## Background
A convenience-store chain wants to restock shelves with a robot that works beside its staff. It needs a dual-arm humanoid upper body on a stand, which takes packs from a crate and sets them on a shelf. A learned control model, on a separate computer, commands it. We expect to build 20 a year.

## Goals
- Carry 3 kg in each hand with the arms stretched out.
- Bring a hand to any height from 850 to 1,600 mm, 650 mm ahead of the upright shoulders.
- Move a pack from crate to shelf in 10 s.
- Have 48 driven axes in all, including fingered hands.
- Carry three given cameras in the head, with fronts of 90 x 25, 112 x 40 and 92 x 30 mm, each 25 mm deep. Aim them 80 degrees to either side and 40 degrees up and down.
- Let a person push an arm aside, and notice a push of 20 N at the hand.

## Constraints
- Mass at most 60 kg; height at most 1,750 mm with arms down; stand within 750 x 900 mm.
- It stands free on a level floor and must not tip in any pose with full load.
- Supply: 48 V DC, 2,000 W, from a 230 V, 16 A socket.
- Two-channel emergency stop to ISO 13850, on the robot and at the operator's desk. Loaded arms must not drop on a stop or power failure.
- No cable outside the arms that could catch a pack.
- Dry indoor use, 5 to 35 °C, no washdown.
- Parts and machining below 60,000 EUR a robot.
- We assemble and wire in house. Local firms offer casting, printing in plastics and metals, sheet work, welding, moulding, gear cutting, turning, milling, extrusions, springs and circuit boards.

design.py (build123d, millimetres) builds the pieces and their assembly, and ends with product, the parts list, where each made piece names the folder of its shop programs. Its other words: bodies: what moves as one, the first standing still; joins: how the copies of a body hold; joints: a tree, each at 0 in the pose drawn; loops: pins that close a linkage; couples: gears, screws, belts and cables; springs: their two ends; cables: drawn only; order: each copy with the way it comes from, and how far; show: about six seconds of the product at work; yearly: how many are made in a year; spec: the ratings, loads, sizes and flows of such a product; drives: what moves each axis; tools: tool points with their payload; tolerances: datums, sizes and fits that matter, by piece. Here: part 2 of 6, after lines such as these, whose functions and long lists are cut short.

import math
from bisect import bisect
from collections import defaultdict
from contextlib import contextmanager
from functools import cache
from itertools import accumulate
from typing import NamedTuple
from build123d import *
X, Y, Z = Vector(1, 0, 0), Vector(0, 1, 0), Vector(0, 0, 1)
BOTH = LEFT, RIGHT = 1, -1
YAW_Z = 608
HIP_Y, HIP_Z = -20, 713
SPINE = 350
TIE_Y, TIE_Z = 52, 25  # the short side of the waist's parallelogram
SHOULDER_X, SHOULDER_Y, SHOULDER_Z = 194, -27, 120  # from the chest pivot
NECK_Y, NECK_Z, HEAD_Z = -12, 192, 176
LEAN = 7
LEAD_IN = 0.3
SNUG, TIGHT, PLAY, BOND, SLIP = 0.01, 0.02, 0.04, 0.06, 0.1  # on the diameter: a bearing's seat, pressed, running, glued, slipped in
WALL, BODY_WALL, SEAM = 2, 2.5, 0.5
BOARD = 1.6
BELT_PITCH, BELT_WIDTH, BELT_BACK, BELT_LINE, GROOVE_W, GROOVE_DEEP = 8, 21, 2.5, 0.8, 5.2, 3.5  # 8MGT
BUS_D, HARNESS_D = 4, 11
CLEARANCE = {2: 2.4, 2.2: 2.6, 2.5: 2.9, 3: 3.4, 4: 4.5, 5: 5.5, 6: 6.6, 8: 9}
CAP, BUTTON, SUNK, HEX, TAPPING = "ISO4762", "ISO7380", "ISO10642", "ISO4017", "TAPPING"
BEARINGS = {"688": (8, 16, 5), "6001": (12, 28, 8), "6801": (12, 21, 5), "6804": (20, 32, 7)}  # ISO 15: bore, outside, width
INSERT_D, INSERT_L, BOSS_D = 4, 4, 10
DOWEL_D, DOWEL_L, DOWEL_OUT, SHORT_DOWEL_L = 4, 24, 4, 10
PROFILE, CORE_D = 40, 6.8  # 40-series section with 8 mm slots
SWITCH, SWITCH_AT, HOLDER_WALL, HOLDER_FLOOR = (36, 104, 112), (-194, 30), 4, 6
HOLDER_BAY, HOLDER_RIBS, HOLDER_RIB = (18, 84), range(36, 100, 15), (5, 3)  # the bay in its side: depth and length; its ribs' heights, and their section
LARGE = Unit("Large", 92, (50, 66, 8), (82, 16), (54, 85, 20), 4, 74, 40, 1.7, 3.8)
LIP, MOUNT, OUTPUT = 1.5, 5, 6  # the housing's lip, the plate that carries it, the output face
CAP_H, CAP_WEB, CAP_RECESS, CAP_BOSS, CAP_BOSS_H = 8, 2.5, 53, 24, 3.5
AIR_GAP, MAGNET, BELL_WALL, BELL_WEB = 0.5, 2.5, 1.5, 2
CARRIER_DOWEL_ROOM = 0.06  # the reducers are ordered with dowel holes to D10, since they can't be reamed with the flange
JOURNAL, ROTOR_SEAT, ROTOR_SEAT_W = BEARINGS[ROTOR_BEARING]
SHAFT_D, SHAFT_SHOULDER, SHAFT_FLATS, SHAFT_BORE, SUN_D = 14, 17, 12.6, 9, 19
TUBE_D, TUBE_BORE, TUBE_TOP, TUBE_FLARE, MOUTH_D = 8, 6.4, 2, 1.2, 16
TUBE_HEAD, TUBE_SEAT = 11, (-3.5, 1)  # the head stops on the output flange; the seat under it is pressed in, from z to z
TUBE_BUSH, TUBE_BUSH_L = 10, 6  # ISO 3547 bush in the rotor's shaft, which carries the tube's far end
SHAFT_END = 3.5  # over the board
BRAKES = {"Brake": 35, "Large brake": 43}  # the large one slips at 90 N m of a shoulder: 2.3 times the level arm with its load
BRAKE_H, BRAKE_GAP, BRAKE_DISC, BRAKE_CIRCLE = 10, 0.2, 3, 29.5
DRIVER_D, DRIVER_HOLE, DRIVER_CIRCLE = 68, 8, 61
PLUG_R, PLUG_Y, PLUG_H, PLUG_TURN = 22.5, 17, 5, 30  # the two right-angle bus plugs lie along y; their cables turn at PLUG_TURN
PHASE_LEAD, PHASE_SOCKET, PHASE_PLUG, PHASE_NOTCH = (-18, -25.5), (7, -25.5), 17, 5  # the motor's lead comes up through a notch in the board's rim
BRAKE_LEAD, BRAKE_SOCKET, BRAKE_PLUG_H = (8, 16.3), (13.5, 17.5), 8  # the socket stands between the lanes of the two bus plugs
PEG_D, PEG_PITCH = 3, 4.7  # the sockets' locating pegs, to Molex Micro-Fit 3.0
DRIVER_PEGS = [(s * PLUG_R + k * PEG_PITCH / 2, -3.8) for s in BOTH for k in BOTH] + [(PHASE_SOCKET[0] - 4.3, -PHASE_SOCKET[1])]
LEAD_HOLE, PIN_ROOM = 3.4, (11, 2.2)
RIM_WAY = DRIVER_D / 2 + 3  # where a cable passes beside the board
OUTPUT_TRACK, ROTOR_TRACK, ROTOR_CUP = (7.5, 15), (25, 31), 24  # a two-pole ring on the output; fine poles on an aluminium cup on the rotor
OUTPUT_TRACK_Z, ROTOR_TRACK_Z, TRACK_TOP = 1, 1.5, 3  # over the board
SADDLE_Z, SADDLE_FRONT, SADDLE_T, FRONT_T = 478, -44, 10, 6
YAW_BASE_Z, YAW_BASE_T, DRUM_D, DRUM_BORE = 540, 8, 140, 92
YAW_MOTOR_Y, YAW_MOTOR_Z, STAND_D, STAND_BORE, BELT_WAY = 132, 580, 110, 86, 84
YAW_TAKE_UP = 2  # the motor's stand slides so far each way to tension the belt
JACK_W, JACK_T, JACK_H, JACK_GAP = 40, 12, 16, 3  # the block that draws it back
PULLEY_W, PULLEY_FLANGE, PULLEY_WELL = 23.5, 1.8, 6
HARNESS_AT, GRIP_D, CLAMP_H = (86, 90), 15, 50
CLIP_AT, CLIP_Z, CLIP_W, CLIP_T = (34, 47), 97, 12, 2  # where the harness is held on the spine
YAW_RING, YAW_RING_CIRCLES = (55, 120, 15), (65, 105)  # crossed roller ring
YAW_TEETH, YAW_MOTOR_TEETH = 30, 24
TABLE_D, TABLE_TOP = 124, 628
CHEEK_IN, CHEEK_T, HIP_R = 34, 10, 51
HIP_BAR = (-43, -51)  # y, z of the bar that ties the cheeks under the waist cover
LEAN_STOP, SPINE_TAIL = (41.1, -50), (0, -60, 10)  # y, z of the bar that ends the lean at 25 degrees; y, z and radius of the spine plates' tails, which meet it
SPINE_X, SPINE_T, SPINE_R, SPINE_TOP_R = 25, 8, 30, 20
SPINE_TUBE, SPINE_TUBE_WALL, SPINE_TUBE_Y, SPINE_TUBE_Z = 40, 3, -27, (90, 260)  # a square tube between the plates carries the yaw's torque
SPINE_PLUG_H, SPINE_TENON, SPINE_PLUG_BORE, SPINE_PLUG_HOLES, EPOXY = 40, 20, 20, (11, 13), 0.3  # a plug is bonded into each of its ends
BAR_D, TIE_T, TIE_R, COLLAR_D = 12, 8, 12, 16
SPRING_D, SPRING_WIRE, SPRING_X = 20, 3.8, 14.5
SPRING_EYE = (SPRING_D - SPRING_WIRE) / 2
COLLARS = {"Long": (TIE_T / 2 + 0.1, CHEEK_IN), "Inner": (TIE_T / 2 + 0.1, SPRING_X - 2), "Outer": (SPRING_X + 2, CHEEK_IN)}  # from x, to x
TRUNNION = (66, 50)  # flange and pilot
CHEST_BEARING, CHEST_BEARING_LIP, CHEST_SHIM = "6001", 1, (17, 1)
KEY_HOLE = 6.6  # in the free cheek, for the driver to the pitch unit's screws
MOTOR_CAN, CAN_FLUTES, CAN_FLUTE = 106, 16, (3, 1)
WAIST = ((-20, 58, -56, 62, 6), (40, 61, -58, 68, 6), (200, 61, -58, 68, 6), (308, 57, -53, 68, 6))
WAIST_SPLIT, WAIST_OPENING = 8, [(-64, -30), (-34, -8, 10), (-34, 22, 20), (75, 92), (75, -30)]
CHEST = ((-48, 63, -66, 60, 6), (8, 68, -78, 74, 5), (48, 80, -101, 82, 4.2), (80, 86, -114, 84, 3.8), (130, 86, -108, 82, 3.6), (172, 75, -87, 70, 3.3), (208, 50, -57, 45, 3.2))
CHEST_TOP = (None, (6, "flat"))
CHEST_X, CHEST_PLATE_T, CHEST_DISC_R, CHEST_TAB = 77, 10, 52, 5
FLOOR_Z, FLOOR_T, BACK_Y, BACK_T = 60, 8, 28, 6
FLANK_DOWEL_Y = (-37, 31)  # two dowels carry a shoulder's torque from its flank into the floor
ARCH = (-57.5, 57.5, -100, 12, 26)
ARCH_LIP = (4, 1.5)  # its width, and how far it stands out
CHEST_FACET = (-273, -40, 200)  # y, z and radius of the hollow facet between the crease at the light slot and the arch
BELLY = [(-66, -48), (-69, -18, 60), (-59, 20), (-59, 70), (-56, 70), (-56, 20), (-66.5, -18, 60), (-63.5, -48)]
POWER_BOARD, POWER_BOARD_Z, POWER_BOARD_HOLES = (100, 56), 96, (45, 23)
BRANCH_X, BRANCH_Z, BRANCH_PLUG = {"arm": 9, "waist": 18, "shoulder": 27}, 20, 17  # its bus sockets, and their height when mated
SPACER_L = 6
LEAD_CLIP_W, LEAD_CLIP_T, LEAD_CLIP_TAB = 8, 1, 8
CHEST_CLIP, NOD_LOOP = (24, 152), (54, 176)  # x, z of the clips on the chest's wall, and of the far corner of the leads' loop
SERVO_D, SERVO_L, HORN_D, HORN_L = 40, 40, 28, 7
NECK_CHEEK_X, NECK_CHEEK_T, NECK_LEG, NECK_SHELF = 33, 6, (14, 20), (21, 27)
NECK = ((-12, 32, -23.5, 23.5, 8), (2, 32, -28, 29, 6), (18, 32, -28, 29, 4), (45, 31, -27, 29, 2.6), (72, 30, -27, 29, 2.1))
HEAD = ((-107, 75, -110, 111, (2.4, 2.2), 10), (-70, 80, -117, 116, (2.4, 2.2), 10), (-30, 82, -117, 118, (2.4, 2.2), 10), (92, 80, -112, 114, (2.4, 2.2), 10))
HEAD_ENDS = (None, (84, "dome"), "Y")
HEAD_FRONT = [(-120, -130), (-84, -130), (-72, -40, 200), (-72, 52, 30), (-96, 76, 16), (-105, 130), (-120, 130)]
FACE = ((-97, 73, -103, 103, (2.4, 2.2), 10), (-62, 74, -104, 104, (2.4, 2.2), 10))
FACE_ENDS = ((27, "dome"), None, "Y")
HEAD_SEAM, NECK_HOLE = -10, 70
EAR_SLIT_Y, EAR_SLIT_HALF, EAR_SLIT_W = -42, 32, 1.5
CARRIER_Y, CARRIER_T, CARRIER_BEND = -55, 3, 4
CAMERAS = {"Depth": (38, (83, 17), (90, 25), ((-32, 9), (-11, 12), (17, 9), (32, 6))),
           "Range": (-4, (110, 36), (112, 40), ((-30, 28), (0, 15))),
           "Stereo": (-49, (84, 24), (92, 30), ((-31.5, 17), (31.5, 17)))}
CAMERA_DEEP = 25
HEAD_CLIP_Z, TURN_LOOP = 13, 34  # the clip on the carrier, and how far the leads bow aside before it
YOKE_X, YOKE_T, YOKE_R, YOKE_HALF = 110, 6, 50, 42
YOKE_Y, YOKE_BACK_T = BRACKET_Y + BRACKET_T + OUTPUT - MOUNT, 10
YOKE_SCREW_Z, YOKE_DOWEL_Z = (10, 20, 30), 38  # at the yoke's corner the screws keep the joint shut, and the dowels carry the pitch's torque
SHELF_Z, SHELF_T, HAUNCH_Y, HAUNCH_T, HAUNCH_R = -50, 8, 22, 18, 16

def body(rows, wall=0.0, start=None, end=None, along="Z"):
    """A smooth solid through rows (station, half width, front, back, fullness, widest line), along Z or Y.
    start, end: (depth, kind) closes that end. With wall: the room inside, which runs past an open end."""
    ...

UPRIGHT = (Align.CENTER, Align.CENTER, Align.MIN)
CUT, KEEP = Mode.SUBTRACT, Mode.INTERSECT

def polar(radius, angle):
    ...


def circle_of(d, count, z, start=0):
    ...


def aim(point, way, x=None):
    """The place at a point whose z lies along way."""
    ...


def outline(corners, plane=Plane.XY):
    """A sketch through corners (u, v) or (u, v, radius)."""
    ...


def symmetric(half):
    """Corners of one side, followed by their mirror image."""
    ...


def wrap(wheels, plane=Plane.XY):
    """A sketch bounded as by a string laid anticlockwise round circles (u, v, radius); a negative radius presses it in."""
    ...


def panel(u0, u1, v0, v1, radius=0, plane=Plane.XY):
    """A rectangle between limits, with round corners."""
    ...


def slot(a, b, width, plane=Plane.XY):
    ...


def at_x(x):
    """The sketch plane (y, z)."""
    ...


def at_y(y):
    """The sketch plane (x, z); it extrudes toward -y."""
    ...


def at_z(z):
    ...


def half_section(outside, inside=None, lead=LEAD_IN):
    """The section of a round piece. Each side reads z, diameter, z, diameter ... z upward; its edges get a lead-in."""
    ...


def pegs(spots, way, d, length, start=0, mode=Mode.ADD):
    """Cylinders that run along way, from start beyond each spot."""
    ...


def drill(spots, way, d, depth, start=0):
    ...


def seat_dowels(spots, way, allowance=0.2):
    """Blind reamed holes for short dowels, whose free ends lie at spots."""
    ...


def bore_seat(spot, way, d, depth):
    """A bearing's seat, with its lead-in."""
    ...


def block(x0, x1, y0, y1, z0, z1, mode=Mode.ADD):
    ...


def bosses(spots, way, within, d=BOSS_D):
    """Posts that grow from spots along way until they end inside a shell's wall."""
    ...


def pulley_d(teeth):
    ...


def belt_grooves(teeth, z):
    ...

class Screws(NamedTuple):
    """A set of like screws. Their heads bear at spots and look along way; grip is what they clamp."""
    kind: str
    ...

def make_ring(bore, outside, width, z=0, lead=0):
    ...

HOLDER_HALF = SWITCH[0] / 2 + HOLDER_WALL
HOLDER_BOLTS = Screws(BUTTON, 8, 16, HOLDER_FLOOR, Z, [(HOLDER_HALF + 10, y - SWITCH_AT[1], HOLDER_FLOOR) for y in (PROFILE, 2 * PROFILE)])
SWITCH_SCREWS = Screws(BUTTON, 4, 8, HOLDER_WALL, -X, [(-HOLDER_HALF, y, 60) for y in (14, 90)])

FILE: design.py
def make_switch_holder():
    (width, depth, height), (bay, length), (out, thick) = SWITCH, HOLDER_BAY, HOLDER_RIB
    side, top = HOLDER_HALF + bay, height + 2 * HOLDER_FLOOR
    with BuildPart() as holder:
        extrude(panel(-HOLDER_HALF, side, 0, depth + 2 * HOLDER_WALL, 3), top)
        block(-width / 2, width / 2 + SEAM, 0, depth, HOLDER_FLOOR, HOLDER_FLOOR + height + SEAM, CUT)
        block(-10, 10, depth, depth + 2 * HOLDER_WALL, 20, height, CUT)
        extrude(panel(-14, 14, 8, depth - 2, 2, at_z(top)), -HOLDER_FLOOR, mode=CUT)
        block(HOLDER_HALF, side, 0, length, HOLDER_FLOOR, top - HOLDER_FLOOR, CUT)
        block(HOLDER_HALF, side - HOLDER_WALL, length + HOLDER_WALL, 2 * depth, HOLDER_FLOOR, top - HOLDER_FLOOR, CUT)
        for z in HOLDER_RIBS:
            block(HOLDER_HALF, HOLDER_HALF + out, 4, length, z, z + thick)
        HOLDER_BOLTS.clear()
        drill(HOLDER_BOLTS.mouths, Z, 10, HOLDER_FLOOR, top - HOLDER_FLOOR)
        SWITCH_SCREWS.clear()
    return holder.part


def make_network_switch():
    width, depth, height = SWITCH
    with BuildPart() as switch:
        block(-width / 2, width / 2, 2, depth, HOLDER_FLOOR, HOLDER_FLOOR + height)
        for k in range(7):
            block(-10, 4, 2, 14, 11 + 15 * k, 23 + 15 * k, CUT)
        SWITCH_SCREWS.tap()
    return switch.part


# ---------------------------------------------------------------- joint unit

def mount_screws(u):
    """Through the carrying plate and the housing's front into the reducer's ring."""
    return Screws(SUNK, u.screw, 25 if u is LARGE else 20, MOUNT - u.front, Z, circle_of(u.mount_circle, 6, MOUNT))


def output_screws(u, thick, kind=SUNK):
    """Through the driven piece and the output flange into the reducer's carrier."""
    grip = thick + OUTPUT - u.front
    return Screws(kind, u.screw, 5 * math.ceil((grip + 1.4 * u.screw) / 5), grip, Z, circle_of(u.output_circle, 6, OUTPUT + thick))


def dowel_spots(u):
    return circle_of(u.output_circle, 2, OUTPUT, 30)


def cap_screws(u):
    ways = [Vector(polar(1, angle)) for angle in (60, 180, 300)]
    return [Screws(BUTTON, 3, 6, (u.outside - u.stator[1] - 1) / 2, way, [way * (u.outside / 2) + Z * (u.back + CAP_H / 2)]) for way in ways]


def driver_screws(u):
    return Screws(CAP, 2, 5, BOARD, -Z, circle_of(DRIVER_CIRCLE, 3, u.back - BOARD, 90))


def brake_screws(cap=0):
    return Screws(SUNK, 2, 6, CAP_WEB, -Z, circle_of(BRAKE_CIRCLE, 2, cap - CAP_WEB))


def cut_mount(u, place, pocket=0):
    """What a plate needs to carry a unit: the opening, the screw holes and, in a thicker plate, a pilot pocket."""
    screws = mount_screws(u).moved(place)
    drill([place.position], screws.way, u.flange + 2, MOUNT)
    screws.clear()
    if pocket:
        drill([place.position], -screws.way, u.outside + 0.2, pocket)


def cut_output(u, place, thick, kind=SUNK, sink=0, mouth=MOUTH_D):
    """What a piece needs to sit on a unit's output: screw holes, dowel holes and the cable's way."""
    screws = output_screws(u, thick, kind).moved(place)
    screws.clear(sink)
    drill([(place * Pos(spot)).position for spot in dowel_spots(u)], screws.way, DOWEL_D + TIGHT, thick + sink)
    drill([place.position], screws.way, mouth, thick + sink, OUTPUT)


def make_housing(u):
    with BuildPart() as housing:
        bores = (u.back, u.stator[1] + 1, u.cap, u.stator[1], u.motor, u.reducer[0], u.front, u.bearing[1] - SNUG, -LIP, u.race + 2, 0)
        revolve(half_section((u.back, u.outside, 0), bores), Axis.Z)
        mount_screws(u).clear()
        for screws in cap_screws(u):
            drill(screws.spots, -screws.way, CLEARANCE[screws.d], screws.length)
    return housing.part


def make_end_cap(u):
    top = u.cap + CAP_BOSS_H
    with BuildPart() as cap:
        revolve(half_section((u.back, u.stator[1] + 1 - SLIP, u.cap, CAP_BOSS, top),
                             (u.back, CAP_RECESS, u.cap - CAP_WEB, ROTOR_SEAT - 2, top - ROTOR_SEAT_W, ROTOR_SEAT - SNUG, top)), Axis.Z)
        for screws in (*cap_screws(u), driver_screws(u)):
            screws.tap()
        for end in ((PLUG_R + 3, 0), (-PLUG_R - 3, 0), PHASE_SOCKET, BRAKE_SOCKET):  # room for the sockets' pins
            extrude(slot((0, 0), end, PIN_ROOM[0], at_z(u.back)), PIN_ROOM[1], mode=CUT)
        brake_screws(u.cap).clear()
        drill([(*PHASE_LEAD, u.cap), (*BRAKE_LEAD, u.cap)], -Z, LEAD_HOLE, CAP_H)
    return cap.part


def make_output_flange(u):
    with BuildPart() as flange:
        revolve(half_section((u.front, u.bearing[0] + SNUG, -LIP, u.flange, OUTPUT),
                             (u.front, ROTOR_SEAT - SNUG, u.front + ROTOR_SEAT_W, ROTOR_SEAT - 3, TUBE_SEAT[0], TUBE_D, TUBE_SEAT[1], MOUTH_D, OUTPUT)), Axis.Z)
        drill(circle_of(u.output_circle, 6, OUTPUT), -Z, CLEARANCE[u.screw], OUTPUT - u.front)
        drill(dowel_spots(u), -Z, DOWEL_D - SNUG, OUTPUT - u.front)
    return flange.part


def make_rotor_shaft(u):
    """A hollow shaft with a bell: the magnets sit on the bell, the brake inside it. A shoulder for the brake's disc sets its gap."""
    rear_seat, rim, disc_seat = u.cap + CAP_BOSS_H, u.cap + 3, u.cap + BRAKE_H + BRAKE_GAP + BRAKE_DISC
    start, top = u.back + SHAFT_END, u.front + ROTOR_SEAT_W
    with BuildPart() as shaft:
        revolve(half_section((start, JOURNAL + SNUG, rear_seat, SHAFT_D, rim + 1, u.bell - BOND, u.motor - 3, u.bell + 2, u.motor,
                              SHAFT_SHOULDER, u.reducer_end, SHAFT_D, u.front, JOURNAL + SNUG, top), (start, TUBE_BUSH, start + TUBE_BUSH_L, SHAFT_BORE, top)), Axis.Z)
        revolve(half_section((rim, u.bell - 2 * BELL_WALL, u.motor - BELL_WEB), (rim, SHAFT_D, disc_seat, SHAFT_SHOULDER, u.motor - BELL_WEB), 0), Axis.Z, mode=CUT)
        for s in BOTH:
            for flat in ((rear_seat, disc_seat), (u.reducer_end, u.front)):
                block(*sorted((s * SHAFT_FLATS / 2, s * SUN_D / 2)), -SHAFT_D / 2, SHAFT_D / 2, *flat, CUT)
    return shaft.part


def make_shaft_hub(outside, width, z):
    """A wheel that is pressed over the rotor shaft's two flats."""
    with BuildPart() as hub:
        revolve(half_section((z, outside, z + width)), Axis.Z)
        with BuildSketch(at_z(z)):
            Circle((SHAFT_D - TIGHT) / 2)
            Rectangle(SHAFT_FLATS + TIGHT, SHAFT_D, mode=KEEP)
        extrude(amount=width, mode=CUT)
        chamfer([edge for end in (0, -1) for edge in hub.faces().sort_by(Axis.Z)[end].inner_wires()[0].edges()], LEAD_IN)
    return hub.part


def make_cable_tube(u):
    """It keeps the cable off the rotor, and brings the output's angle back to the board: the magnet sits against the shoulder at its end."""
    shank, seat = TUBE_D - PLAY, TUBE_D + TIGHT + SNUG
    with BuildPart() as tube:
        revolve(half_section((u.back + OUTPUT_TRACK_Z, OUTPUT_TRACK[0] - PLAY, u.back + TRACK_TOP, shank, TUBE_SEAT[0], seat,
                              TUBE_SEAT[1], TUBE_HEAD, TUBE_TOP), TUBE_BORE, LEAD_IN / 2), Axis.Z)
        revolve(outline([(shank / 2, TUBE_SEAT[0] - 1), (seat / 2, TUBE_SEAT[0]), (shank / 2, TUBE_SEAT[0])], Plane.XZ), Axis.Z)
        with Locations(aim((0, 0, TUBE_TOP), -Z)):
            Cone(TUBE_BORE / 2 + TUBE_FLARE, TUBE_BORE / 2, TUBE_FLARE, align=UPRIGHT, mode=CUT)
    return tube.part


def make_roller_outer(u):
    return make_ring(u.race + 0.3, u.bearing[1], u.bearing[2], u.front, LEAD_IN)


def make_roller_inner(u):
    return make_ring(u.bearing[0], u.race - 0.3, u.bearing[2], u.front, LEAD_IN)


def make_reducer_ring(u):
    with BuildPart() as ring:
        revolve(half_section((u.reducer_end, u.reducer[0] - PLAY, u.front), u.race + 0.5), Axis.Z)
        mount_screws(u).tap(u.reducer[1])
    return ring.part


def make_reducer_carrier(u):
    with BuildPart() as carrier:
        revolve(half_section((u.reducer_end, u.race - 0.5, u.front), SUN_D + 0.6), Axis.Z)
        output_screws(u, 0).tap(u.reducer[1])
        drill(dowel_spots(u), -Z, DOWEL_D + CARRIER_DOWEL_ROOM, OUTPUT - u.reducer_end)
    return carrier.part


def make_reducer_sun(u):
    return make_shaft_hub(SUN_D, u.reducer[1] - 1, u.reducer_end)


def make_stator(u):
    bore, outside, width = u.stator
    with BuildPart() as stator:
        revolve(half_section((u.motor - width, outside - BOND, u.motor), bore), Axis.Z)
        with BuildSketch(at_z(u.motor)):
            with PolarLocations(bore / 2, 12, 15):
                Rectangle(outside - bore - 7, 2)
        extrude(amount=-width, mode=CUT)
    return stator.part


def make_magnet_rotor(u):
    return make_ring(u.bell, u.bell + 2 * MAGNET, u.stator[2] - 6, u.cap + 4, LEAD_IN)


def make_brake(kind):
    with BuildPart() as brake:
        revolve(half_section((0, BRAKES[kind], BRAKE_H), (0, CAP_BOSS + 0.1, CAP_BOSS_H + 0.5, SHAFT_D + 2, BRAKE_H)), Axis.Z)
        brake_screws().tap()
    return brake.part


def make_brake_disc(kind):
    return make_shaft_hub(BRAKES[kind] - 1, BRAKE_DISC, BRAKE_H + BRAKE_GAP)


def make_rotor_magnet():
    """Its hub is bonded on with retaining compound, hard against the rear bearing's inner ring, which sets the track's height and keeps it square.
    The field of its 1 mm poles dies away within 2 mm, well short of the output's sensor."""
    bearing = CAP_H + CAP_BOSS_H - ROTOR_SEAT_W
    with BuildPart() as ring:
        revolve(half_section((ROTOR_TRACK_Z, ROTOR_TRACK[1], TRACK_TOP, ROTOR_CUP, SHAFT_END + 1, JOURNAL + 2.5, bearing),
                             (ROTOR_TRACK_Z, ROTOR_CUP - 2, SHAFT_END, JOURNAL + PLAY, bearing), 0), Axis.Z)
    return ring.part


def make_driver_board():
    """The parts side is up; the two angle sensors underneath face the magnets."""
    with BuildPart() as board:
        with BuildSketch():
            Circle(DRIVER_D / 2)
            Circle(DRIVER_HOLE / 2, mode=CUT)
            with PolarLocations(DRIVER_CIRCLE / 2, 3, -90):
                Circle(1.1, mode=CUT)
            with Locations((BRAKE_LEAD[0], -BRAKE_LEAD[1])):
                Circle(LEAD_HOLE / 2, mode=CUT)
            with Locations(*DRIVER_PEGS):
                Circle(PEG_D / 2, mode=CUT)
            add(slot((PHASE_LEAD[0], -PHASE_LEAD[1]), (2 * PHASE_LEAD[0], -2 * PHASE_LEAD[1]), PHASE_NOTCH), mode=CUT)
        extrude(amount=BOARD)
    return board.part

# ---------------------------------------------------------------- waist

DRUM_Z = YAW_BASE_Z + YAW_BASE_T
RING_Z = YAW_Z - YAW_RING[2]
YAW_BELT_Z = YAW_MOTOR_Z - OUTPUT - 0.5 - BELT_WIDTH
JACK_Y = YAW_MOTOR_Y + STAND_D / 2 + JACK_GAP
YAW_UNIT = aim((0, 0, YAW_MOTOR_Z), -Z, -X)
HIP_UNIT = aim((-CHEEK_IN - MOUNT, 0, 0), X, Y)
FRONT_SCREWS = Screws(SUNK, 5, 16, FRONT_T, -Y, [(s * (PROFILE + SADDLE_T / 2), SADDLE_FRONT - FRONT_T, SADDLE_Z + z) for s in BOTH for z in (12, 40)])
YAW_BASE_SCREWS = Screws(SUNK, 5, 16, YAW_BASE_T, Z, [(s * (PROFILE + SADDLE_T / 2), y, DRUM_Z) for s in BOTH for y in (-8, 78)])
DRUM_SCREWS = Screws(CAP, 5, 60, YAW_Z - 5.5 - DRUM_Z, Z, [(*polar(YAW_RING_CIRCLES[1] / 2, a), YAW_Z - 5.5) for a in (-22.5, 22.5, 157.5, 202.5)])
TABLE_SCREWS = Screws(CAP, 5, 35, TABLE_TOP - 8 - RING_Z, Z, [(*polar(YAW_RING_CIRCLES[0] / 2, s * a), TABLE_TOP - 8) for s in BOTH for a in (45, 90, 135)])
COLUMN_SCREWS = Screws(SUNK, 8, 25, YAW_BASE_T, Z, [(s * PROFILE / 2, k * PROFILE, DRUM_Z) for s in BOTH for k in (1, 2)])
GUARD_SCREWS = Screws(CAP, 3, 8, 3, Z, [(s * 53, 66, DRUM_Z + 3) for s in BOTH])
DRUM_LID_SCREW = Screws(SUNK, 3, 8, 3, -Y, [(0, -DRUM_D / 2 - 3, DRUM_Z + 35)])
STAND_SCREWS = Screws(CAP, 5, 20, YAW_BASE_T + 1, -Z, [(*polar(49, a), YAW_BASE_Z - 1) for a in (-15, 55, 125, 195)])
JACK_SCREW = Screws(CAP, 5, 25, JACK_T + JACK_GAP, Y, [(0, JACK_Y + JACK_T, DRUM_Z + JACK_H / 2)])
JACK_BLOCK_SCREWS = Screws(SUNK, 5, 16, YAW_BASE_T, -Z, [(s * 13, JACK_Y + JACK_T / 2, YAW_BASE_Z) for s in BOTH])
BOND_SCREW = Screws(HEX, 6, 10, 1.6, X, [(97.6, 72, DRUM_Z + CLAMP_H / 2)])
YAW_CAN_SCREWS = Screws(CAP, 3, 8, 3, Z, circle_of(102, 2, YAW_MOTOR_Z + 3, 20))
CLAMP_SCREWS = Screws(CAP, 5, 16, YAW_BASE_T, -Z, [(72, y, YAW_BASE_Z) for y in (66, 114)])
FOOT_Z = TABLE_TOP - HIP_Z
HIP_SCREWS = Screws(CAP, 5, 20, 10, -Z, [(s * (CHEEK_IN + CHEEK_T / 2), y - HIP_Y, FOOT_Z - 10) for s in BOTH for y in (-9, 7, 33)])
TRUNNION_SCREWS = Screws(BUTTON, 4, 12, 3, X, [(CHEEK_IN + CHEEK_T + 3, y, z) for y, z, _ in circle_of(58, 4, 0, 45)])
HIP_CAN_SCREWS = Screws(CAP, 3, 8, 3, -X, [(-CHEEK_IN - CHEEK_T - 3, *polar(57, a)) for a in (-72, -18)])
HIP_SIDE = aim((0, 0, 0), X, Y)  # round pieces on the pitch axis


def hip_bar_screw(s):
    return Screws(BUTTON, 5, 20, CHEEK_T, X * s, [(s * (CHEEK_IN + CHEEK_T), *HIP_BAR)])


def saddle_bolts(s):
    return Screws(CAP, 8, 20, SADDLE_T, X * s, [(s * (PROFILE + SADDLE_T), y, SADDLE_Z + 28) for y in (PROFILE, 2 * PROFILE)])


def spine_plugs():
    """Each plug's shoulder lies on an end of the tube, with z along its tenon."""
    return [aim((0, SPINE_TUBE_Y, z), Z * s, X) for z, s in zip(SPINE_TUBE_Z, BOTH)]


def spine_screws(s):
    across, along = SPINE_PLUG_HOLES
    return Screws(SUNK, 6, 20, SPINE_T, X * s, [(s * (SPINE_X + SPINE_T), j * across, k * along - SPINE_PLUG_H / 2) for j in BOTH for k in BOTH])


def clip_screw():
    return Screws(CAP, 4, 8, CLIP_T, X, [(SPINE_X + SPINE_T + CLIP_T, 20, CLIP_Z)])


def waist_screws(s, half):
    return Screws(BUTTON, 3, 10, 4, X * s, [(s * (SPINE_X + SPINE_T + 4), WAIST_SPLIT + half * 7, z) for z in (110, 225)])


def make_saddle_plate():
    with BuildPart() as plate:
        extrude(panel(SADDLE_FRONT, 2.5 * PROFILE, SADDLE_Z, YAW_BASE_Z, 0, at_x(PROFILE)), SADDLE_T)
        saddle_bolts(1).clear()
        FRONT_SCREWS.tap()
        YAW_BASE_SCREWS.tap()
    return plate.part


def make_front_plate():
    half, face = PROFILE + SADDLE_T + 2, at_y(SADDLE_FRONT)
    with BuildPart() as plate:
        extrude(panel(-half, half, SADDLE_Z, YAW_BASE_Z, 3, face), FRONT_T)
        extrude(panel(-22, 22, YAW_BASE_Z - 20, YAW_BASE_Z - 6, 3, face), FRONT_T, mode=CUT)
        drill([(-24, SADDLE_FRONT, SADDLE_Z + 13)], -Y, 13, FRONT_T)
        FRONT_SCREWS.clear()
    return plate.part


def make_yaw_base():
    stand, tail = (0, YAW_MOTOR_Y, STAND_D / 2 + 4), [(s * (JACK_W / 2 - 4), JACK_Y + JACK_T / 2, 9) for s in BOTH]
    with BuildPart() as plate:
        extrude(wrap([(0, 0, DRUM_D / 2), (72, 66, 8), (72, 114, 8), *tail, stand], at_z(YAW_BASE_Z)), YAW_BASE_T)
        YAW_BASE_SCREWS.clear()
        DRUM_SCREWS.tap(YAW_BASE_T)
        for x, y, z in STAND_SCREWS.moved(Pos(0, YAW_MOTOR_Y, 0)).spots:
            extrude(slot((x, y - YAW_TAKE_UP), (x, y + YAW_TAKE_UP), STAND_SCREWS.d + 0.8, at_z(z)), STAND_SCREWS.grip, mode=CUT)
        JACK_BLOCK_SCREWS.clear()
        COLUMN_SCREWS.clear()
        GUARD_SCREWS.tap(YAW_BASE_T)
        CLAMP_SCREWS.clear()
    return plate.part


def make_jack_block():
    """Its screw draws the motor's stand back, and holds it against the belt."""
    with BuildPart() as jack:
        extrude(panel(-JACK_W / 2, JACK_W / 2, JACK_Y, JACK_Y + JACK_T, 2, at_z(DRUM_Z)), JACK_H)
        JACK_SCREW.clear()
        JACK_BLOCK_SCREWS.tap()
    return jack.part


def make_yaw_drum():
    with BuildPart() as drum:
        revolve(half_section((DRUM_Z, DRUM_D, YAW_Z), (DRUM_Z, DRUM_BORE, RING_Z, YAW_RING[1] + PLAY, YAW_Z), 0.8), Axis.Z)
        block(-BELT_WAY / 2, BELT_WAY / 2, 0, DRUM_D, DRUM_Z, YAW_MOTOR_Z - MOUNT, CUT)
        block(-22, 22, -DRUM_D, 0, DRUM_Z, YAW_MOTOR_Z - MOUNT, CUT)  # the belt is looked at through here
        DRUM_SCREWS.clear()
        DRUM_LID_SCREW.tap()
    return drum.part


def make_drum_lid():
    """Its curve keeps it straight under one screw."""
    with BuildPart() as lid:
        revolve(half_section((DRUM_Z, DRUM_D + 2 * DRUM_LID_SCREW.grip - SLIP, YAW_Z), DRUM_D + BOND, 0), Axis.Z)
        extrude(panel(-28, 28, DRUM_Z + SEAM, DRUM_Z + 42, 7, at_y(0)), DRUM_D, mode=KEEP)
        DRUM_LID_SCREW._replace(grip=DRUM_LID_SCREW.length).clear()
    return lid.part


def make_yaw_belt_guard():
    # A tunnel between the drum and the motor's stand
    half, roof = BELT_WAY / 2 + 2, YAW_MOTOR_Z - MOUNT
    with BuildPart() as guard:
        block(-half - WALL, half + WALL, 0, YAW_MOTOR_Y, DRUM_Z, roof + 12)
        extrude(slot(*(spot[:2] for spot in GUARD_SCREWS.spots), BOSS_D, at_z(DRUM_Z)), GUARD_SCREWS.grip)
        block(-half, half, 0, YAW_MOTOR_Y, DRUM_Z, roof, CUT)
        drill([(0, 0, DRUM_Z)], Z, DRUM_D + SEAM, DRUM_D)
        drill([(0, YAW_MOTOR_Y, DRUM_Z)], Z, STAND_D + 2 * YAW_TAKE_UP + SEAM, DRUM_D)
        GUARD_SCREWS.clear()
    return guard.part


def make_yaw_ring_outer():
    with BuildPart() as ring:
        revolve(half_section((RING_Z, YAW_RING[1], YAW_Z), 85.4), Axis.Z)
        DRUM_SCREWS._replace(spots=circle_of(YAW_RING_CIRCLES[1], 8, DRUM_SCREWS.spots[0][2], 22.5)).clear(6)
    return ring.part


def make_yaw_ring_inner():
    with BuildPart() as ring:
        revolve(half_section((RING_Z, 85, YAW_Z), YAW_RING[0]), Axis.Z)
        TABLE_SCREWS._replace(spots=circle_of(YAW_RING_CIRCLES[0], 8, YAW_Z)).clear()
    return ring.part


def make_yaw_wheel():
    low, high = YAW_BELT_Z - 0.5, YAW_BELT_Z + BELT_WIDTH + 0.5
    with BuildPart() as wheel:
        revolve(half_section((low, pulley_d(YAW_TEETH), high, 82, RING_Z, YAW_RING[0] - PLAY, RING_Z + 4), 46), Axis.Z)
        extrude(belt_grooves(YAW_TEETH, low), high - low, mode=CUT)
        TABLE_SCREWS.tap()
    return wheel.part


def make_turntable():
    with BuildPart() as table:
        revolve(half_section((YAW_Z - 4, YAW_RING[0] - PLAY, YAW_Z, 80, YAW_Z + 1.5, TABLE_D, TABLE_TOP), 40, 0.5), Axis.Z)
        TABLE_SCREWS.clear(8)
        HIP_SCREWS.moved(Pos(0, HIP_Y, HIP_Z)).clear(10)
    return table.part


def make_motor_stand():
    with BuildPart() as stand:
        revolve(half_section((DRUM_Z, STAND_D, YAW_MOTOR_Z), (DRUM_Z, STAND_BORE, YAW_MOTOR_Z - MOUNT, LARGE.flange + 2, YAW_MOTOR_Z)), Axis.Z)
        block(-37, 37, -STAND_D, 0, DRUM_Z, YAW_MOTOR_Z - MOUNT, CUT)
        cut_mount(LARGE, YAW_UNIT)
        STAND_SCREWS.tap()
        JACK_SCREW.moved(Pos(0, -YAW_MOTOR_Y, 0)).tap(JACK_T + 1)
        YAW_CAN_SCREWS.tap()
    return stand.part


def make_yaw_drive_pulley():
    """It hangs on the unit's output, with a flange under the belt. The driven wheel guides the belt's upper edge."""
    top, d = OUTPUT + PULLEY_W, pulley_d(YAW_MOTOR_TEETH)
    with BuildPart() as pulley:
        revolve(half_section((OUTPUT, d, top - PULLEY_FLANGE, d + 4, top), MOUTH_D), Axis.Z)
        extrude(belt_grooves(YAW_MOTOR_TEETH, top - PULLEY_FLANGE), -top, mode=CUT)
        cut_output(LARGE, Location(), PULLEY_W - PULLEY_WELL, CAP, PULLEY_WELL)
    return pulley.part


def make_yaw_belt():
    wheels, plane = [(0, 0, pulley_d(YAW_TEETH) / 2), (0, YAW_MOTOR_Y, pulley_d(YAW_MOTOR_TEETH) / 2)], at_z(YAW_BELT_Z)
    with BuildPart() as belt:
        extrude(wrap([(u, v, r + BELT_BACK) for u, v, r in wheels], plane), BELT_WIDTH)
        extrude(wrap(wheels, plane), BELT_WIDTH, mode=CUT)
    return belt.part


def make_can(start, screws, outlets):
    """A fluted cover for the back of a large unit, in the unit's frame. outlets: (x, y, way) of each cable."""
    end = LARGE.back - 17
    with BuildPart() as can:
        revolve(outline([(0, end), (MOTOR_CAN / 2 - 9, end, 2), (MOTOR_CAN / 2 - 7, end + 8), (MOTOR_CAN / 2, end + 9, 3), (MOTOR_CAN / 2, end + 36),
                         (LARGE.outside / 2 + 4, end + 38), (LARGE.outside / 2 + 4, start), (LARGE.outside / 2 + 2, start), (LARGE.outside / 2 + 2, end + 11),
                         (MOTOR_CAN / 2 - 9, end + 11), (MOTOR_CAN / 2 - 11, end + BODY_WALL), (0, end + BODY_WALL)], Plane.XZ), Axis.Z)
        pegs(screws.mouths, -Z, 18, screws.grip)
        drill([(0, 0, start)], -Z, LARGE.outside + 4, screws.grip)
        screws.clear(-end)
        with BuildSketch(at_z(end + 13)):
            with PolarLocations(MOTOR_CAN / 2, CAN_FLUTES):
                Rectangle(2 * CAN_FLUTE[1], CAN_FLUTE[0])
        extrude(amount=17, mode=CUT)
        add(make_ring(MOTOR_CAN - 2 * CAN_FLUTE[1], MOTOR_CAN + 2, 1.5, end + 32), mode=CUT)
        for x, y, way in outlets:
            drill([(x, y, LARGE.plug)], way, 6, MOTOR_CAN)
    return can.part


def make_yaw_can():
    return make_can(0, YAW_CAN_SCREWS.moved(YAW_UNIT.inverse()), [(s * PLUG_R, 0, Y) for s in BOTH])


def make_hip_can():
    return make_can(MOUNT - CHEEK_T, HIP_CAN_SCREWS.moved(HIP_UNIT.inverse()), [(0, RIM_WAY, X)])


def make_harness_clamp():
    with BuildPart() as clamp:
        extrude(panel(62, 96, 58, 122, 8, at_z(DRUM_Z)), CLAMP_H)
        drill([(*HARNESS_AT, DRUM_Z)], Z, GRIP_D, CLAMP_H)
        CLAMP_SCREWS.tap()
        BOND_SCREW.tap()
    return clamp.part


def make_hip_cheek(s):
    """s = -1 carries the pitch unit, s = 1 the trunnion. The leg stands back so that the waist cover can lean past it."""
    face = at_x(s * CHEEK_IN)
    with BuildPart() as cheek:
        extrude(wrap([(0, 0, HIP_R), (-5, -59, -6), (*HIP_BAR, BAR_D / 2), (1, FOOT_Z, 0), (62, FOOT_Z, 0), (TIE_Y, TIE_Z, 13)], face), s * CHEEK_T)
        drill([(s * CHEEK_IN, y, z) for y, z in ((TIE_Y, TIE_Z), LEAN_STOP)], X * s, BAR_D, CHEEK_T)
        HIP_SCREWS.tap()
        hip_bar_screw(s).clear()
        if s < 0:
            cut_mount(LARGE, HIP_UNIT, CHEEK_T)
            HIP_CAN_SCREWS.tap(CHEEK_T)
        else:
            bore_seat((CHEEK_IN + CHEEK_T, 0, 0), -X, TRUNNION[1], CHEEK_T)
            TRUNNION_SCREWS.tap(CHEEK_T)
            drill(mount_screws(LARGE).moved(HIP_UNIT).spots, X, KEY_HOLE, CHEEK_T, 2 * CHEEK_IN)
    return cheek.part


def make_hip_bar():
    with BuildPart() as bar:
        revolve(half_section((-CHEEK_IN, BAR_D, CHEEK_IN)), Axis.Z)
        for s in BOTH:
            hip_bar_screw(s).moved((Pos(0, *HIP_BAR) * HIP_SIDE).inverse()).tap()
    return bar.part

def make_trunnion():
    face = CHEEK_IN + CHEEK_T
    with BuildPart() as trunnion:
        revolve(half_section((SPINE_X + 1, BEARINGS["6804"][0] + SNUG, SPINE_X + SPINE_T, 23.5, CHEEK_IN, TRUNNION[1] - PLAY, face, TRUNNION[0], face + 3),
                             (SPINE_X + 1, 12, CHEEK_IN + 5, 42, face + 3)), Axis.Z)
        TRUNNION_SCREWS.moved(HIP_SIDE.inverse()).clear()
    return trunnion.part


def make_spine_plate(s):
    face, outer = at_x(s * SPINE_X), s * (SPINE_X + SPINE_T)
    (low, high), front = SPINE_TUBE_Z, SPINE_TUBE_Y - SPINE_TUBE / 2 + 6
    with BuildPart() as plate:
        extrude(wrap([(0, 0, SPINE_R), (0, SPINE, SPINE_TOP_R), (front, high + SPINE_PLUG_H, 6), (front, low - SPINE_PLUG_H, 6)], face), s * SPINE_T)
        extrude(wrap([(0, 0, SPINE_R), SPINE_TAIL], face), s * SPINE_T)
        extrude(slot((-22, low + 20), (-22, high - 20), 30, face), s * SPINE_T, mode=CUT)
        for z, number in ((SPINE, CHEST_BEARING), (0, "6804"))[:2 if s > 0 else 1]:
            _, seat, width = BEARINGS[number]
            bore_seat((outer, 0, z), X * -s, seat, min(width, SPINE_T - CHEST_BEARING_LIP))
            drill([(outer, 0, z)], X * -s, seat - 3, SPINE_T)
        if s < 0:
            cut_output(LARGE, HIP_UNIT, SPINE_T, CAP)
        else:
            clip_screw().tap(SPINE_T)
        for plug in spine_plugs():
            spine_screws(s).moved(plug).clear()
        for half in BOTH:
            waist_screws(s, half).tap(SPINE_T)
    return plate.part


def make_harness_clip():
    """It takes the pull of the waist loop off the power board's plug."""
    low = CLIP_Z - CLIP_W / 2
    with BuildPart() as clip:
        with Locations((*CLIP_AT, CLIP_Z)):
            Cylinder(GRIP_D / 2, CLIP_W)
        block(SPINE_X + SPINE_T, SPINE_X + SPINE_T + CLIP_T, 14, CLIP_AT[1], low, low + CLIP_W)
        drill([(*CLIP_AT, low)], Z, HARNESS_D, CLIP_W)
        clip_screw().clear()
    return clip.part


def make_spine_tube():
    low, high = SPINE_TUBE_Z
    with BuildPart() as tube:
        with BuildSketch(at_z(low)):
            Rectangle(SPINE_TUBE, SPINE_TUBE)
            offset(amount=-SPINE_TUBE_WALL, mode=CUT)
        extrude(amount=high - low)
    return tube.part


def make_spine_plug():
    """Its head spaces the spine's plates; its square tenon takes the tube's torque."""
    tenon = (SPINE_TUBE - EPOXY) / 2 - SPINE_TUBE_WALL
    with BuildPart() as plug:
        block(-SPINE_X, SPINE_X, -SPINE_TUBE / 2, SPINE_TUBE / 2, -SPINE_PLUG_H, 0)
        extrude(panel(-tenon, tenon, -tenon, tenon, 2), SPINE_TENON)
        drill([(0, 0, SPINE_TENON)], -Z, SPINE_PLUG_BORE, SPINE_TENON + SPINE_PLUG_H)
        for s in BOTH:
            spine_screws(s).tap()
    return plug.part


def make_tie_link():
    with BuildPart() as link:
        extrude(slot((0, 0), (0, SPINE), 14, at_x(0)), TIE_T / 2, both=True)
        ends = [(-TIE_T / 2, 0, z) for z in (0, SPINE)]
        pegs(ends, X, 2 * TIE_R, TIE_T)
        drill(ends, X, BAR_D + 2, TIE_T)
    return link.part


BAR_SCREW = Screws(BUTTON, 8, 16, 0, -Z, [(0, 0, -CHEEK_IN - CHEEK_T)])


def make_pivot_bar():
    half = CHEEK_IN + CHEEK_T
    with BuildPart() as bar:
        revolve(half_section((-half, BAR_D - PLAY, half, COLLAR_D, half + 3)), Axis.Z)
        BAR_SCREW.tap()
    return bar.part


def spring_ends():
    """From the tie link's lower bar to the chest's pivot bar, in the frame of the waist's fork."""
    return Vector(0, TIE_Y, TIE_Z), Vector(0, *polar(SPINE, 90 + LEAN))


def make_balance_spring():
    low, high = spring_ends()
    span = (high - low).length
    with BuildPart() as spring:
        revolve(half_section((2 * SPRING_EYE - 1, SPRING_D, span + 1), SPRING_D - 2 * SPRING_WIRE, 0), Axis.Z)
        pegs([(-SPRING_EYE, 0, z) for z in (2 * SPRING_EYE + 1.5, span - 1.5)], X, SPRING_WIRE - SEAM, 2 * SPRING_EYE)
        with Locations(*[aim((0, 0, SPRING_EYE + z), Y) for z in (0, span)]):
            Torus(SPRING_EYE, SPRING_WIRE / 2)
        block(-SPRING_D, SPRING_D, -SPRING_D, SPRING_D, 0, span + 2 * SPRING_EYE, KEEP)
    return spring.part


def make_waist_cover(half):
    """half = -1 is the front."""
    with BuildPart() as cover:
        add(body(WAIST))
        add(body(WAIST, BODY_WALL), mode=CUT)
        split(bisect_by=at_y(WAIST_SPLIT + half * SEAM / 2), keep=Keep.BOTTOM if half > 0 else Keep.TOP)
        extrude(outline(WAIST_OPENING, at_x(0)), SPINE, both=True, mode=CUT)
        drill([(-CHEEK_IN, 0, 0)], -X, MOTOR_CAN - 2, MOTOR_CAN)
        for s in BOTH:
            bosses(waist_screws(s, half).mouths, X * s, body(WAIST, BODY_WALL / 2))
            waist_screws(s, half).clear(30)
    return cover.part


# ---------------------------------------------------------------- chest

CHEST_IN = CHEST_X - CHEST_PLATE_T
BRANCH_Y = BACK_Y + BACK_T + SPACER_L + BOARD + BRANCH_PLUG
BRANCH_TURN = BRANCH_Y + 3.25 * BUS_D
LUG_SCREWS = Screws(SUNK, 5, 16, FLOOR_T, Z, [(s * (CHEEK_IN + CHEEK_T / 2), y, FLOOR_Z + FLOOR_T) for s in BOTH for y in (-30, 0, 45)])
BACK_SCREWS = Screws(CAP, 3, 16, FLOOR_T, -Z, [(x, BACK_Y + BACK_T / 2, FLOOR_Z) for x in (-55, 0, 55)])
NECK_CHEEK_SCREWS = Screws(CAP, 3, 12, BACK_T, Y, [(s * (NECK_CHEEK_X + NECK_CHEEK_T / 2), BACK_Y + BACK_T, z) for s in BOTH for z in (166, 180)])
BREAST_SCREWS = Screws(SUNK, 3, 12, BACK_T, Y, [(0, BACK_Y + BACK_T, z) for z in (90, 154)])
CHEST_BACK_SCREWS = Screws(CAP, 3, 8, 3, Y, [(s * 52, BACK_Y + BACK_T + 3, 140) for s in BOTH] + [(0, BACK_Y + BACK_T + 3, 170)])
LEAD_CLIP_SCREW = Screws(CAP, 3, 6, LEAD_CLIP_T, Y, [(0, LEAD_CLIP_T, LEAD_CLIP_TAB)])
CHEST_CLIPS = [Pos(s * CHEST_CLIP[0], BACK_Y + BACK_T, CHEST_CLIP[1]) for s in BOTH]
POWER_BOARD_SCREWS = Screws(CAP, 2.5, 12, SPACER_L + BOARD, Y, [(s * POWER_BOARD_HOLES[0], BACK_Y + BACK_T + SPACER_L + BOARD, POWER_BOARD_Z + k * POWER_BOARD_HOLES[1]) for s in BOTH for k in BOTH])


def chest_unit(s):
    return aim((s * (CHEST_X - MOUNT), SHOULDER_Y, SHOULDER_Z), X * s, Z * -s)


def flank_screws(s):
    spots = [(SHOULDER_Y - 20, FLOOR_Z + FLOOR_T / 2), (SHOULDER_Y + 20, FLOOR_Z + FLOOR_T / 2), (BACK_Y + BACK_T / 2, 92), (BACK_Y + BACK_T / 2, 130)]
    return Screws(SUNK, 3, 12, CHEST_TAB, X * s, [(s * (CHEST_IN + CHEST_TAB), y, z) for y, z in spots])


def flank_dowels(s):
    return [(s * (CHEST_IN + CHEST_TAB), y, FLOOR_Z + FLOOR_T / 2) for y in FLANK_DOWEL_Y]


def make_chest_lug():
    with BuildPart() as lug:
        extrude(wrap([(0, 0, 15), (TIE_Y, TIE_Z, 13), (56, FLOOR_Z, 0), (-40, FLOOR_Z, 0)], at_x(CHEEK_IN)), CHEEK_T)
        drill([(CHEEK_IN, 0, 0), (CHEEK_IN, TIE_Y, TIE_Z)], X, BAR_D, CHEEK_T)
        drill([(CHEEK_IN, 20, 32)], X, 24, CHEEK_T)
        for x in (CHEEK_IN, CHEEK_IN + CHEEK_T - CHEST_SHIM[1]):  # either face clears the pivot's bearing
            extrude(slot((0, 0), (0, -FLOOR_Z), BEARINGS[CHEST_BEARING][1] + 4, at_x(x)), CHEST_SHIM[1], mode=CUT)
        LUG_SCREWS.tap()
    return lug.part


def make_chest_floor():
    with BuildPart() as plate:
        extrude(outline(symmetric([(CHEST_IN, -56, 3), (CHEST_IN, 38, 6), (48, 56, 6)]), at_z(FLOOR_Z)), FLOOR_T)
        extrude(panel(-26, 26, -44, 18, 8, at_z(FLOOR_Z)), FLOOR_T, mode=CUT)
        extrude(panel(-26, 26, 42, 80, 6, at_z(FLOOR_Z)), FLOOR_T, mode=CUT)
        LUG_SCREWS.clear()
        BACK_SCREWS.clear()
        BELLY_SCREWS.tap()
        for s in BOTH:
            flank_screws(s).tap()
            seat_dowels(flank_dowels(s), X * -s, allowance=0.1)
    return plate.part


def make_chest_wall():
    foot, face = FLOOR_Z + FLOOR_T, at_y(BACK_Y)
    with BuildPart() as plate:
        extrude(outline(symmetric([(CHEST_IN, foot), (CHEST_IN, 142, 8), (41, 186, 4), (31, 186), (31, 178, 4)]), face), -BACK_T)
        extrude(panel(-36, 36, 104, 146, 8, face), -BACK_T, mode=CUT)
        BACK_SCREWS.tap()
        for s in BOTH:
            flank_screws(s).tap()
        NECK_CHEEK_SCREWS.clear()
        BREAST_SCREWS.clear()
        CHEST_BACK_SCREWS.tap(BACK_T)
        POWER_BOARD_SCREWS.tap(BACK_T)
        for clip in CHEST_CLIPS:
            LEAD_CLIP_SCREW.moved(clip).tap(BACK_T)
    return plate.part


def make_chest_flank(s):
    """Its disc shows in the side of the chest, and carries the shoulder's pitch unit."""
    centre = SHOULDER_Y, SHOULDER_Z
    with BuildPart() as plate:
        extrude(wrap([(*centre, CHEST_DISC_R - 2), (SHOULDER_Y - 22, FLOOR_Z + 4, 6), (BACK_Y + 3, FLOOR_Z + 4, 6), (BACK_Y + 3, 131, 6)], at_x(s * CHEST_IN)), s * CHEST_TAB)
        pegs([(s * CHEST_IN, *centre)], X * s, 2 * CHEST_DISC_R, CHEST_PLATE_T)
        cut_mount(LARGE, chest_unit(s), CHEST_PLATE_T)
        flank_screws(s).clear()
        drill(flank_dowels(s), X * -s, DOWEL_D + TIGHT, CHEST_TAB)
    return plate.part


def make_power_board():
    with BuildPart() as board:
        with BuildSketch():
            RectangleRounded(*POWER_BOARD, 3)
            with GridLocations(*(2 * v for v in POWER_BOARD_HOLES), 2, 2):
                Circle(1.35, mode=CUT)
        extrude(amount=BOARD)
    return board.part


@cache
def chest_shell():
    def between_flanks(wall):
        facet = Solid.make_cylinder(CHEST_FACET[2] + wall, 400, Plane((-200, *CHEST_FACET[:2]), x_dir=-Y, z_dir=X))
        return body(CHEST, wall, *CHEST_TOP) & (Solid.make_box(2 * (CHEST_X - wall), 400, 400, Plane((wall - CHEST_X, -200, -100))) - facet)

    wide, proud = ARCH_LIP
    with BuildPart() as shell:
        extrude(panel(ARCH[0] - wide, ARCH[1] + wide, ARCH[2], ARCH[3] + wide, ARCH[4] + wide, at_y(0)), 2 * CHEST_X)
        add(body(CHEST, -proud, *CHEST_TOP), mode=KEEP)
        add(between_flanks(0))
        add(between_flanks(BODY_WALL), mode=CUT)
        for s in BOTH:
            extrude(wrap([(SHOULDER_Y, SHOULDER_Z, CHEST_DISC_R + SEAM), (SHOULDER_Y + 8, SHOULDER_Z + 4, CHEST_DISC_R - 4)], at_x(s * 50)), s * 40, mode=CUT)
        extrude(panel(*ARCH, at_y(0)), 2 * CHEST_X, mode=CUT)
        extrude(panel(ARCH[0] - 3, ARCH[1] + 3, ARCH[2], 52, 6, at_y(0)), -2 * CHEST_X, mode=CUT)  # the spine swings out here
        extrude(panel(-NECK_CHEEK_X, NECK_CHEEK_X, NECK_Y - 50, NECK_Y + 56, 5, at_z(NECK_Z - 4)), 30, mode=CUT)
    return shell.part


def make_chest_front():
    with BuildPart() as shell:
        add(chest_shell())
        split(bisect_by=at_y(SHOULDER_Y - SEAM / 2))
        bosses(BREAST_SCREWS.mouths, -Y, body(CHEST, BODY_WALL / 2, *CHEST_TOP), 8)
        BREAST_SCREWS.seat_inserts()
        extrude(slot((-16, 81), (16, 81), 4, at_y(CHEST[3][2] + 10)), 20, mode=CUT)
    return shell.part


def make_chest_back():
    with BuildPart() as shell:
        add(chest_shell())
        split(bisect_by=at_y(SHOULDER_Y + SEAM / 2), keep=Keep.BOTTOM)
        bosses(CHEST_BACK_SCREWS.mouths, Y, body(CHEST, BODY_WALL / 2, *CHEST_TOP))
        CHEST_BACK_SCREWS.clear(CHEST_X)
        for z in range(84, 132, 9):  # vents
            extrude(slot((-28, z), (28, z), 3, at_y(CHEST_IN)), -30, mode=CUT)
    return shell.part


BELLY_SCREWS = Screws(CAP, 3, 8, 3, -Y, [(s * 40, -59, FLOOR_Z + FLOOR_T / 2) for s in BOTH])


def make_belly():
    """The dark apron in the chest's arch; it hangs from the floor plate."""
    with BuildPart() as belly:
        extrude(outline(BELLY, at_x(0)), ARCH[1], both=True)
        extrude(outline(symmetric([(ARCH[1] - SEAM, -50), (ARCH[1] - SEAM, -12, 20), (46, 12), (46, 72)]), at_y(0)), CHEST_X, mode=KEEP)
        BELLY_SCREWS.clear()
    return belly.part


# ---------------------------------------------------------------- neck and head

NOD_SERVO = aim((NECK_LEG[0], 0, 0), -X, Y)
TURN_SERVO = aim((0, 0, NECK_SHELF[1]), Z, Y)
CARRIER_Z = NECK_SHELF[1] + SERVO_L + HORN_L - HEAD_Z
SERVO_SCREWS = Screws(SUNK, 3, 12, 6, -Z, circle_of(26, 4, -6, 45))
HORN_SCREWS = Screws(SUNK, 3, 10, NECK_CHEEK_T, Z, circle_of(14, 3, SERVO_L + HORN_L + NECK_CHEEK_T))
CARRIER_SCREWS = Screws(CAP, 3, 8, CARRIER_T, Z, circle_of(14, 3, SERVO_L + HORN_L + CARRIER_T))
HOOD_FRONT_SCREWS = Screws(CAP, 3, 8, CARRIER_T, Y, [(s * x, CARRIER_Y + CARRIER_T, z) for s in BOTH for x, z in ((60, 45), (56, -40))])
HEAD_BACK_SCREWS = Screws(CAP, 3, 6, 3, Y, [(s * x, CARRIER_Y + CARRIER_T + 3, z) for s in BOTH for x, z in ((40, 60), (22, -66))])
HEAD_CLIP = Pos(0, CARRIER_Y + CARRIER_T, HEAD_CLIP_Z)


def camera_screws(z=0):
    return Screws(CAP, 3, 6, CARRIER_T, Y, [(s * 22.5, CARRIER_Y + CARRIER_T, z) for s in BOTH])


def make_servo():
    with BuildPart() as servo:
        revolve(half_section((0, SERVO_D, SERVO_L), (0, 0, SERVO_L - 8, 20 + PLAY, SERVO_L), 0.8), Axis.Z)
        SERVO_SCREWS.tap()
    return servo.part


def make_servo_horn():
    with BuildPart() as horn:
        revolve(half_section((SERVO_L - 8, 20, SERVO_L + 0.2, HORN_D, SERVO_L + HORN_L)), Axis.Z)
        CARRIER_SCREWS.tap()
    return horn.part


def make_neck_cheek(s):
    """s = -1 holds the nodding servo's horn, s = 1 the bearing opposite."""
    with BuildPart() as cheek:
        extrude(wrap([(NECK_Y, NECK_Z, 11.5), (NECK_Y - 4, 172, 3), (BACK_Y, 158, 0), (BACK_Y, 186, 0)], at_x(s * NECK_CHEEK_X)), s * NECK_CHEEK_T)
        NECK_CHEEK_SCREWS.tap()
        if s < 0:
            HORN_SCREWS.moved(Pos(0, NECK_Y, NECK_Z) * NOD_SERVO).clear()
        else:
            _, seat, width = BEARINGS["688"]
            bore_seat((NECK_CHEEK_X, NECK_Y, NECK_Z), X, seat, width)
            drill([(NECK_CHEEK_X, NECK_Y, NECK_Z)], X, seat - 3, NECK_CHEEK_T)
    return cheek.part


def make_neck_bracket():
    (x0, x1), (z0, z1) = NECK_LEG, NECK_SHELF
    with BuildPart() as bracket:
        extrude(outline([(x0, -15), (x1, -15), (x1, z1), (-16, z1), (-16, z0), (x0, z0)], at_y(0)), 15, both=True)
        for servo in (NOD_SERVO, TURN_SERVO):
            SERVO_SCREWS.moved(servo).clear()
        drill([(x0, 0, 0)], X, BEARINGS["688"][0] - 0.01, x1 - x0)
    return bracket.part


def make_neck_cover():
    with BuildPart() as cover:
        add(body(NECK))
        add(body(NECK, WALL), mode=CUT)
        for s in BOTH:  # two pads hug the upper servo
            add(Solid.make_box(20, 12, 14, Plane((s * 28 - 10, -6, NECK[-1][0] - 22))) & body(NECK, WALL / 2))
        drill([(0, 0, 0)], Z, SERVO_D + BOND, HEAD_Z)
        extrude(slot((0, 0), (0, -HEAD_Z), HORN_D + 2, at_x(0)), SERVO_D, both=True, mode=CUT)
        extrude(panel(-17, 17, -30, 14, 4, at_y(0)), -SERVO_D, mode=CUT)  # the leads go in here
        for u0, u1, v0, v1 in ((-22, 22, 29, 30), (-22, -21, 5, 30), (21, 22, 5, 30)):  # the seam of the flap at its foot
            extrude(panel(u0, u1, v0, v1, 0, at_y(-10)), SERVO_D, mode=CUT)
    return cover.part


def make_camera_carrier():
    front, back, foot = CARRIER_Y, CARRIER_Y + CARRIER_T, CARRIER_Z
    with BuildPart() as carrier:
        extrude(outline([(14, foot), (14, foot + CARRIER_T), (back, foot + CARRIER_T, CARRIER_BEND), (back, 68), (front, 68), (front, foot, CARRIER_BEND + CARRIER_T)], at_x(0)), 70, both=True)
        extrude(outline(symmetric([(20, foot), (20, -78, 4), (62, -44, 6), (67, 52, 6), (46, 68, 6)]), at_y(0)), 70, both=True, mode=KEEP)
        CARRIER_SCREWS.moved(Pos(0, 0, -HEAD_Z) * TURN_SERVO).clear()
        fillet(carrier.edges().filter_by(Axis.Z).group_by(Axis.Y)[-1], 14)  # the foot turns inside the leads
        LEAD_CLIP_SCREW.moved(HEAD_CLIP).tap(CARRIER_T)
        HOOD_FRONT_SCREWS.clear()
        HEAD_BACK_SCREWS.tap(CARRIER_T)
        for z, *_ in CAMERAS.values():
            camera_screws(z).clear()
            extrude(panel(-14, 14, z - 9, z + 9, 4, at_y(back)), CARRIER_T, mode=CUT)
    return carrier.part


def make_camera(kind):
    z, _, (width, height), lenses = CAMERAS[kind]
    reach, front = (width - height) / 2, CARRIER_Y - CAMERA_DEEP
    with BuildPart() as camera:
        extrude(slot((-reach, z), (reach, z), height, at_y(CARRIER_Y)), CAMERA_DEEP)
        for x, d in lenses:
            pegs([(x, front, z)], -Y, d, 8)
            drill([(x, front - 8, z)], Y, d - 3, 1.5)
            pegs([(x, front, z)], -Y, d / 3, 7.5)
        camera_screws(z).tap()
    return camera.part


@cache
def head_shell():
    with BuildPart() as shell:
        add(body(HEAD, 0, *HEAD_ENDS))
        add(body(HEAD, BODY_WALL, *HEAD_ENDS), mode=CUT)
        extrude(outline(HEAD_FRONT, at_x(0)), 100, both=True, mode=CUT)
        drill([(0, 0, 0)], -Z, NECK_HOLE, HEAD_Z)
    return shell.part


def make_head_front():
    """The hood round the face, with its brim; the face is bonded to its inner flange."""
    seat = FACE[-1][0]
    with BuildPart() as shell:
        add(Solid.make_box(200, BODY_WALL, 300, Plane((-100, seat, -150))) & body(HEAD, BODY_WALL / 2, *HEAD_ENDS))
        extrude(outline(symmetric([(28, -84, 8), (49, -66, 6), (49, -32, 3), (60, -24, 4), (60, 24, 4), (51, 36, 3), (51, 68, 10), (28, 89, 10)]), at_y(seat)), -BODY_WALL, mode=CUT)
        pegs(HOOD_FRONT_SCREWS.mouths, -Y, 9, CARRIER_Y - seat)
        drill(HOOD_FRONT_SCREWS.mouths, -Y, INSERT_D, CARRIER_Y - seat)
        add(head_shell())
        split(bisect_by=at_y(HEAD_SEAM - SEAM / 2))
        extrude(slot((EAR_SLIT_Y, -EAR_SLIT_HALF), (EAR_SLIT_Y, EAR_SLIT_HALF), EAR_SLIT_W, at_x(0)), 100, both=True, mode=CUT)
    return shell.part


def make_head_back():
    with BuildPart() as shell:
        add(head_shell())
        split(bisect_by=at_y(HEAD_SEAM + SEAM / 2), keep=Keep.BOTTOM)
        bosses(HEAD_BACK_SCREWS.mouths, Y, body(HEAD, BODY_WALL / 2, *HEAD_ENDS))
        HEAD_BACK_SCREWS.clear(HEAD_Z)
    return shell.part


def make_face_panel():
    with BuildPart() as face:
        add(body(FACE, 0, *FACE_ENDS))
        add(body(FACE, WALL, *FACE_ENDS), mode=CUT)
        for z, (width, height), *_ in CAMERAS.values():
            extrude(slot(((height - width) / 2, z), ((width - height) / 2, z), height, at_y(FACE[-1][0] - 10)), 40, mode=CUT)
    return face.part


def make_bar_collar(kind):
    start, end = COLLARS[kind]
    return make_ring(BAR_D + 0.2, BAR_D + 2, end - start, lead=LEAD_IN)

# ---------------------------------------------------------------- shoulder

PITCH_UNIT = aim((YOKE_X + YOKE_T + OUTPUT, 0, 0), -X, Z)
ROLL_UNIT = aim((0, YOKE_Y + MOUNT, 0), -Y, X)
TWIST_UNIT = aim((0, 0, SHELF_Z + OUTPUT), -Z, Y)
YOKE_SCREWS = Screws(SUNK, 4, 16, YOKE_T, X, [(YOKE_X + YOKE_T, YOKE_Y + YOKE_BACK_T / 2, s * z) for s in BOTH for z in YOKE_SCREW_Z])
YOKE_DOWELS = [(YOKE_X + SHORT_DOWEL_L / 2, YOKE_Y + YOKE_BACK_T / 2, s * YOKE_DOWEL_Z) for s in BOTH]
YOKE_COVER_SCREWS = Screws(SUNK, 3, 16, YOKE_BACK_T, -Y, [(60, YOKE_Y, s * 30) for s in BOTH])
HOOD_SCREWS = Screws(CAP, 3, 8, 3, -Z, [(s * 19, 34, SHELF_Z - HAUNCH_T - 3) for s in BOTH])
LID_SCREWS = Screws(CAP, 3, 8, 3, -Z, [(s * 19, -12, SHELF_Z - SHELF_T - 3) for s in BOTH])


def make_yoke_side():
    """It is steel: the whole arm bends it, and chest and hood leave no room for a thicker plate."""
    end = YOKE_Y + YOKE_BACK_T
    with BuildPart() as plate:
        extrude(wrap([(0, 0, YOKE_R), (end - 3, 3 - YOKE_HALF, 3), (end - 3, YOKE_HALF - 3, 3)], at_x(YOKE_X)), YOKE_T)
        extrude(slot((0, 0), (62, 0), YOKE_T, at_x(YOKE_X)), YOKE_T, mode=CUT)  # the cable lies in it
        cut_output(LARGE, PITCH_UNIT, YOKE_T)
        YOKE_SCREWS.clear()
        drill(YOKE_DOWELS, X, DOWEL_D + TIGHT, YOKE_T, -SHORT_DOWEL_L / 2)
    return plate.part
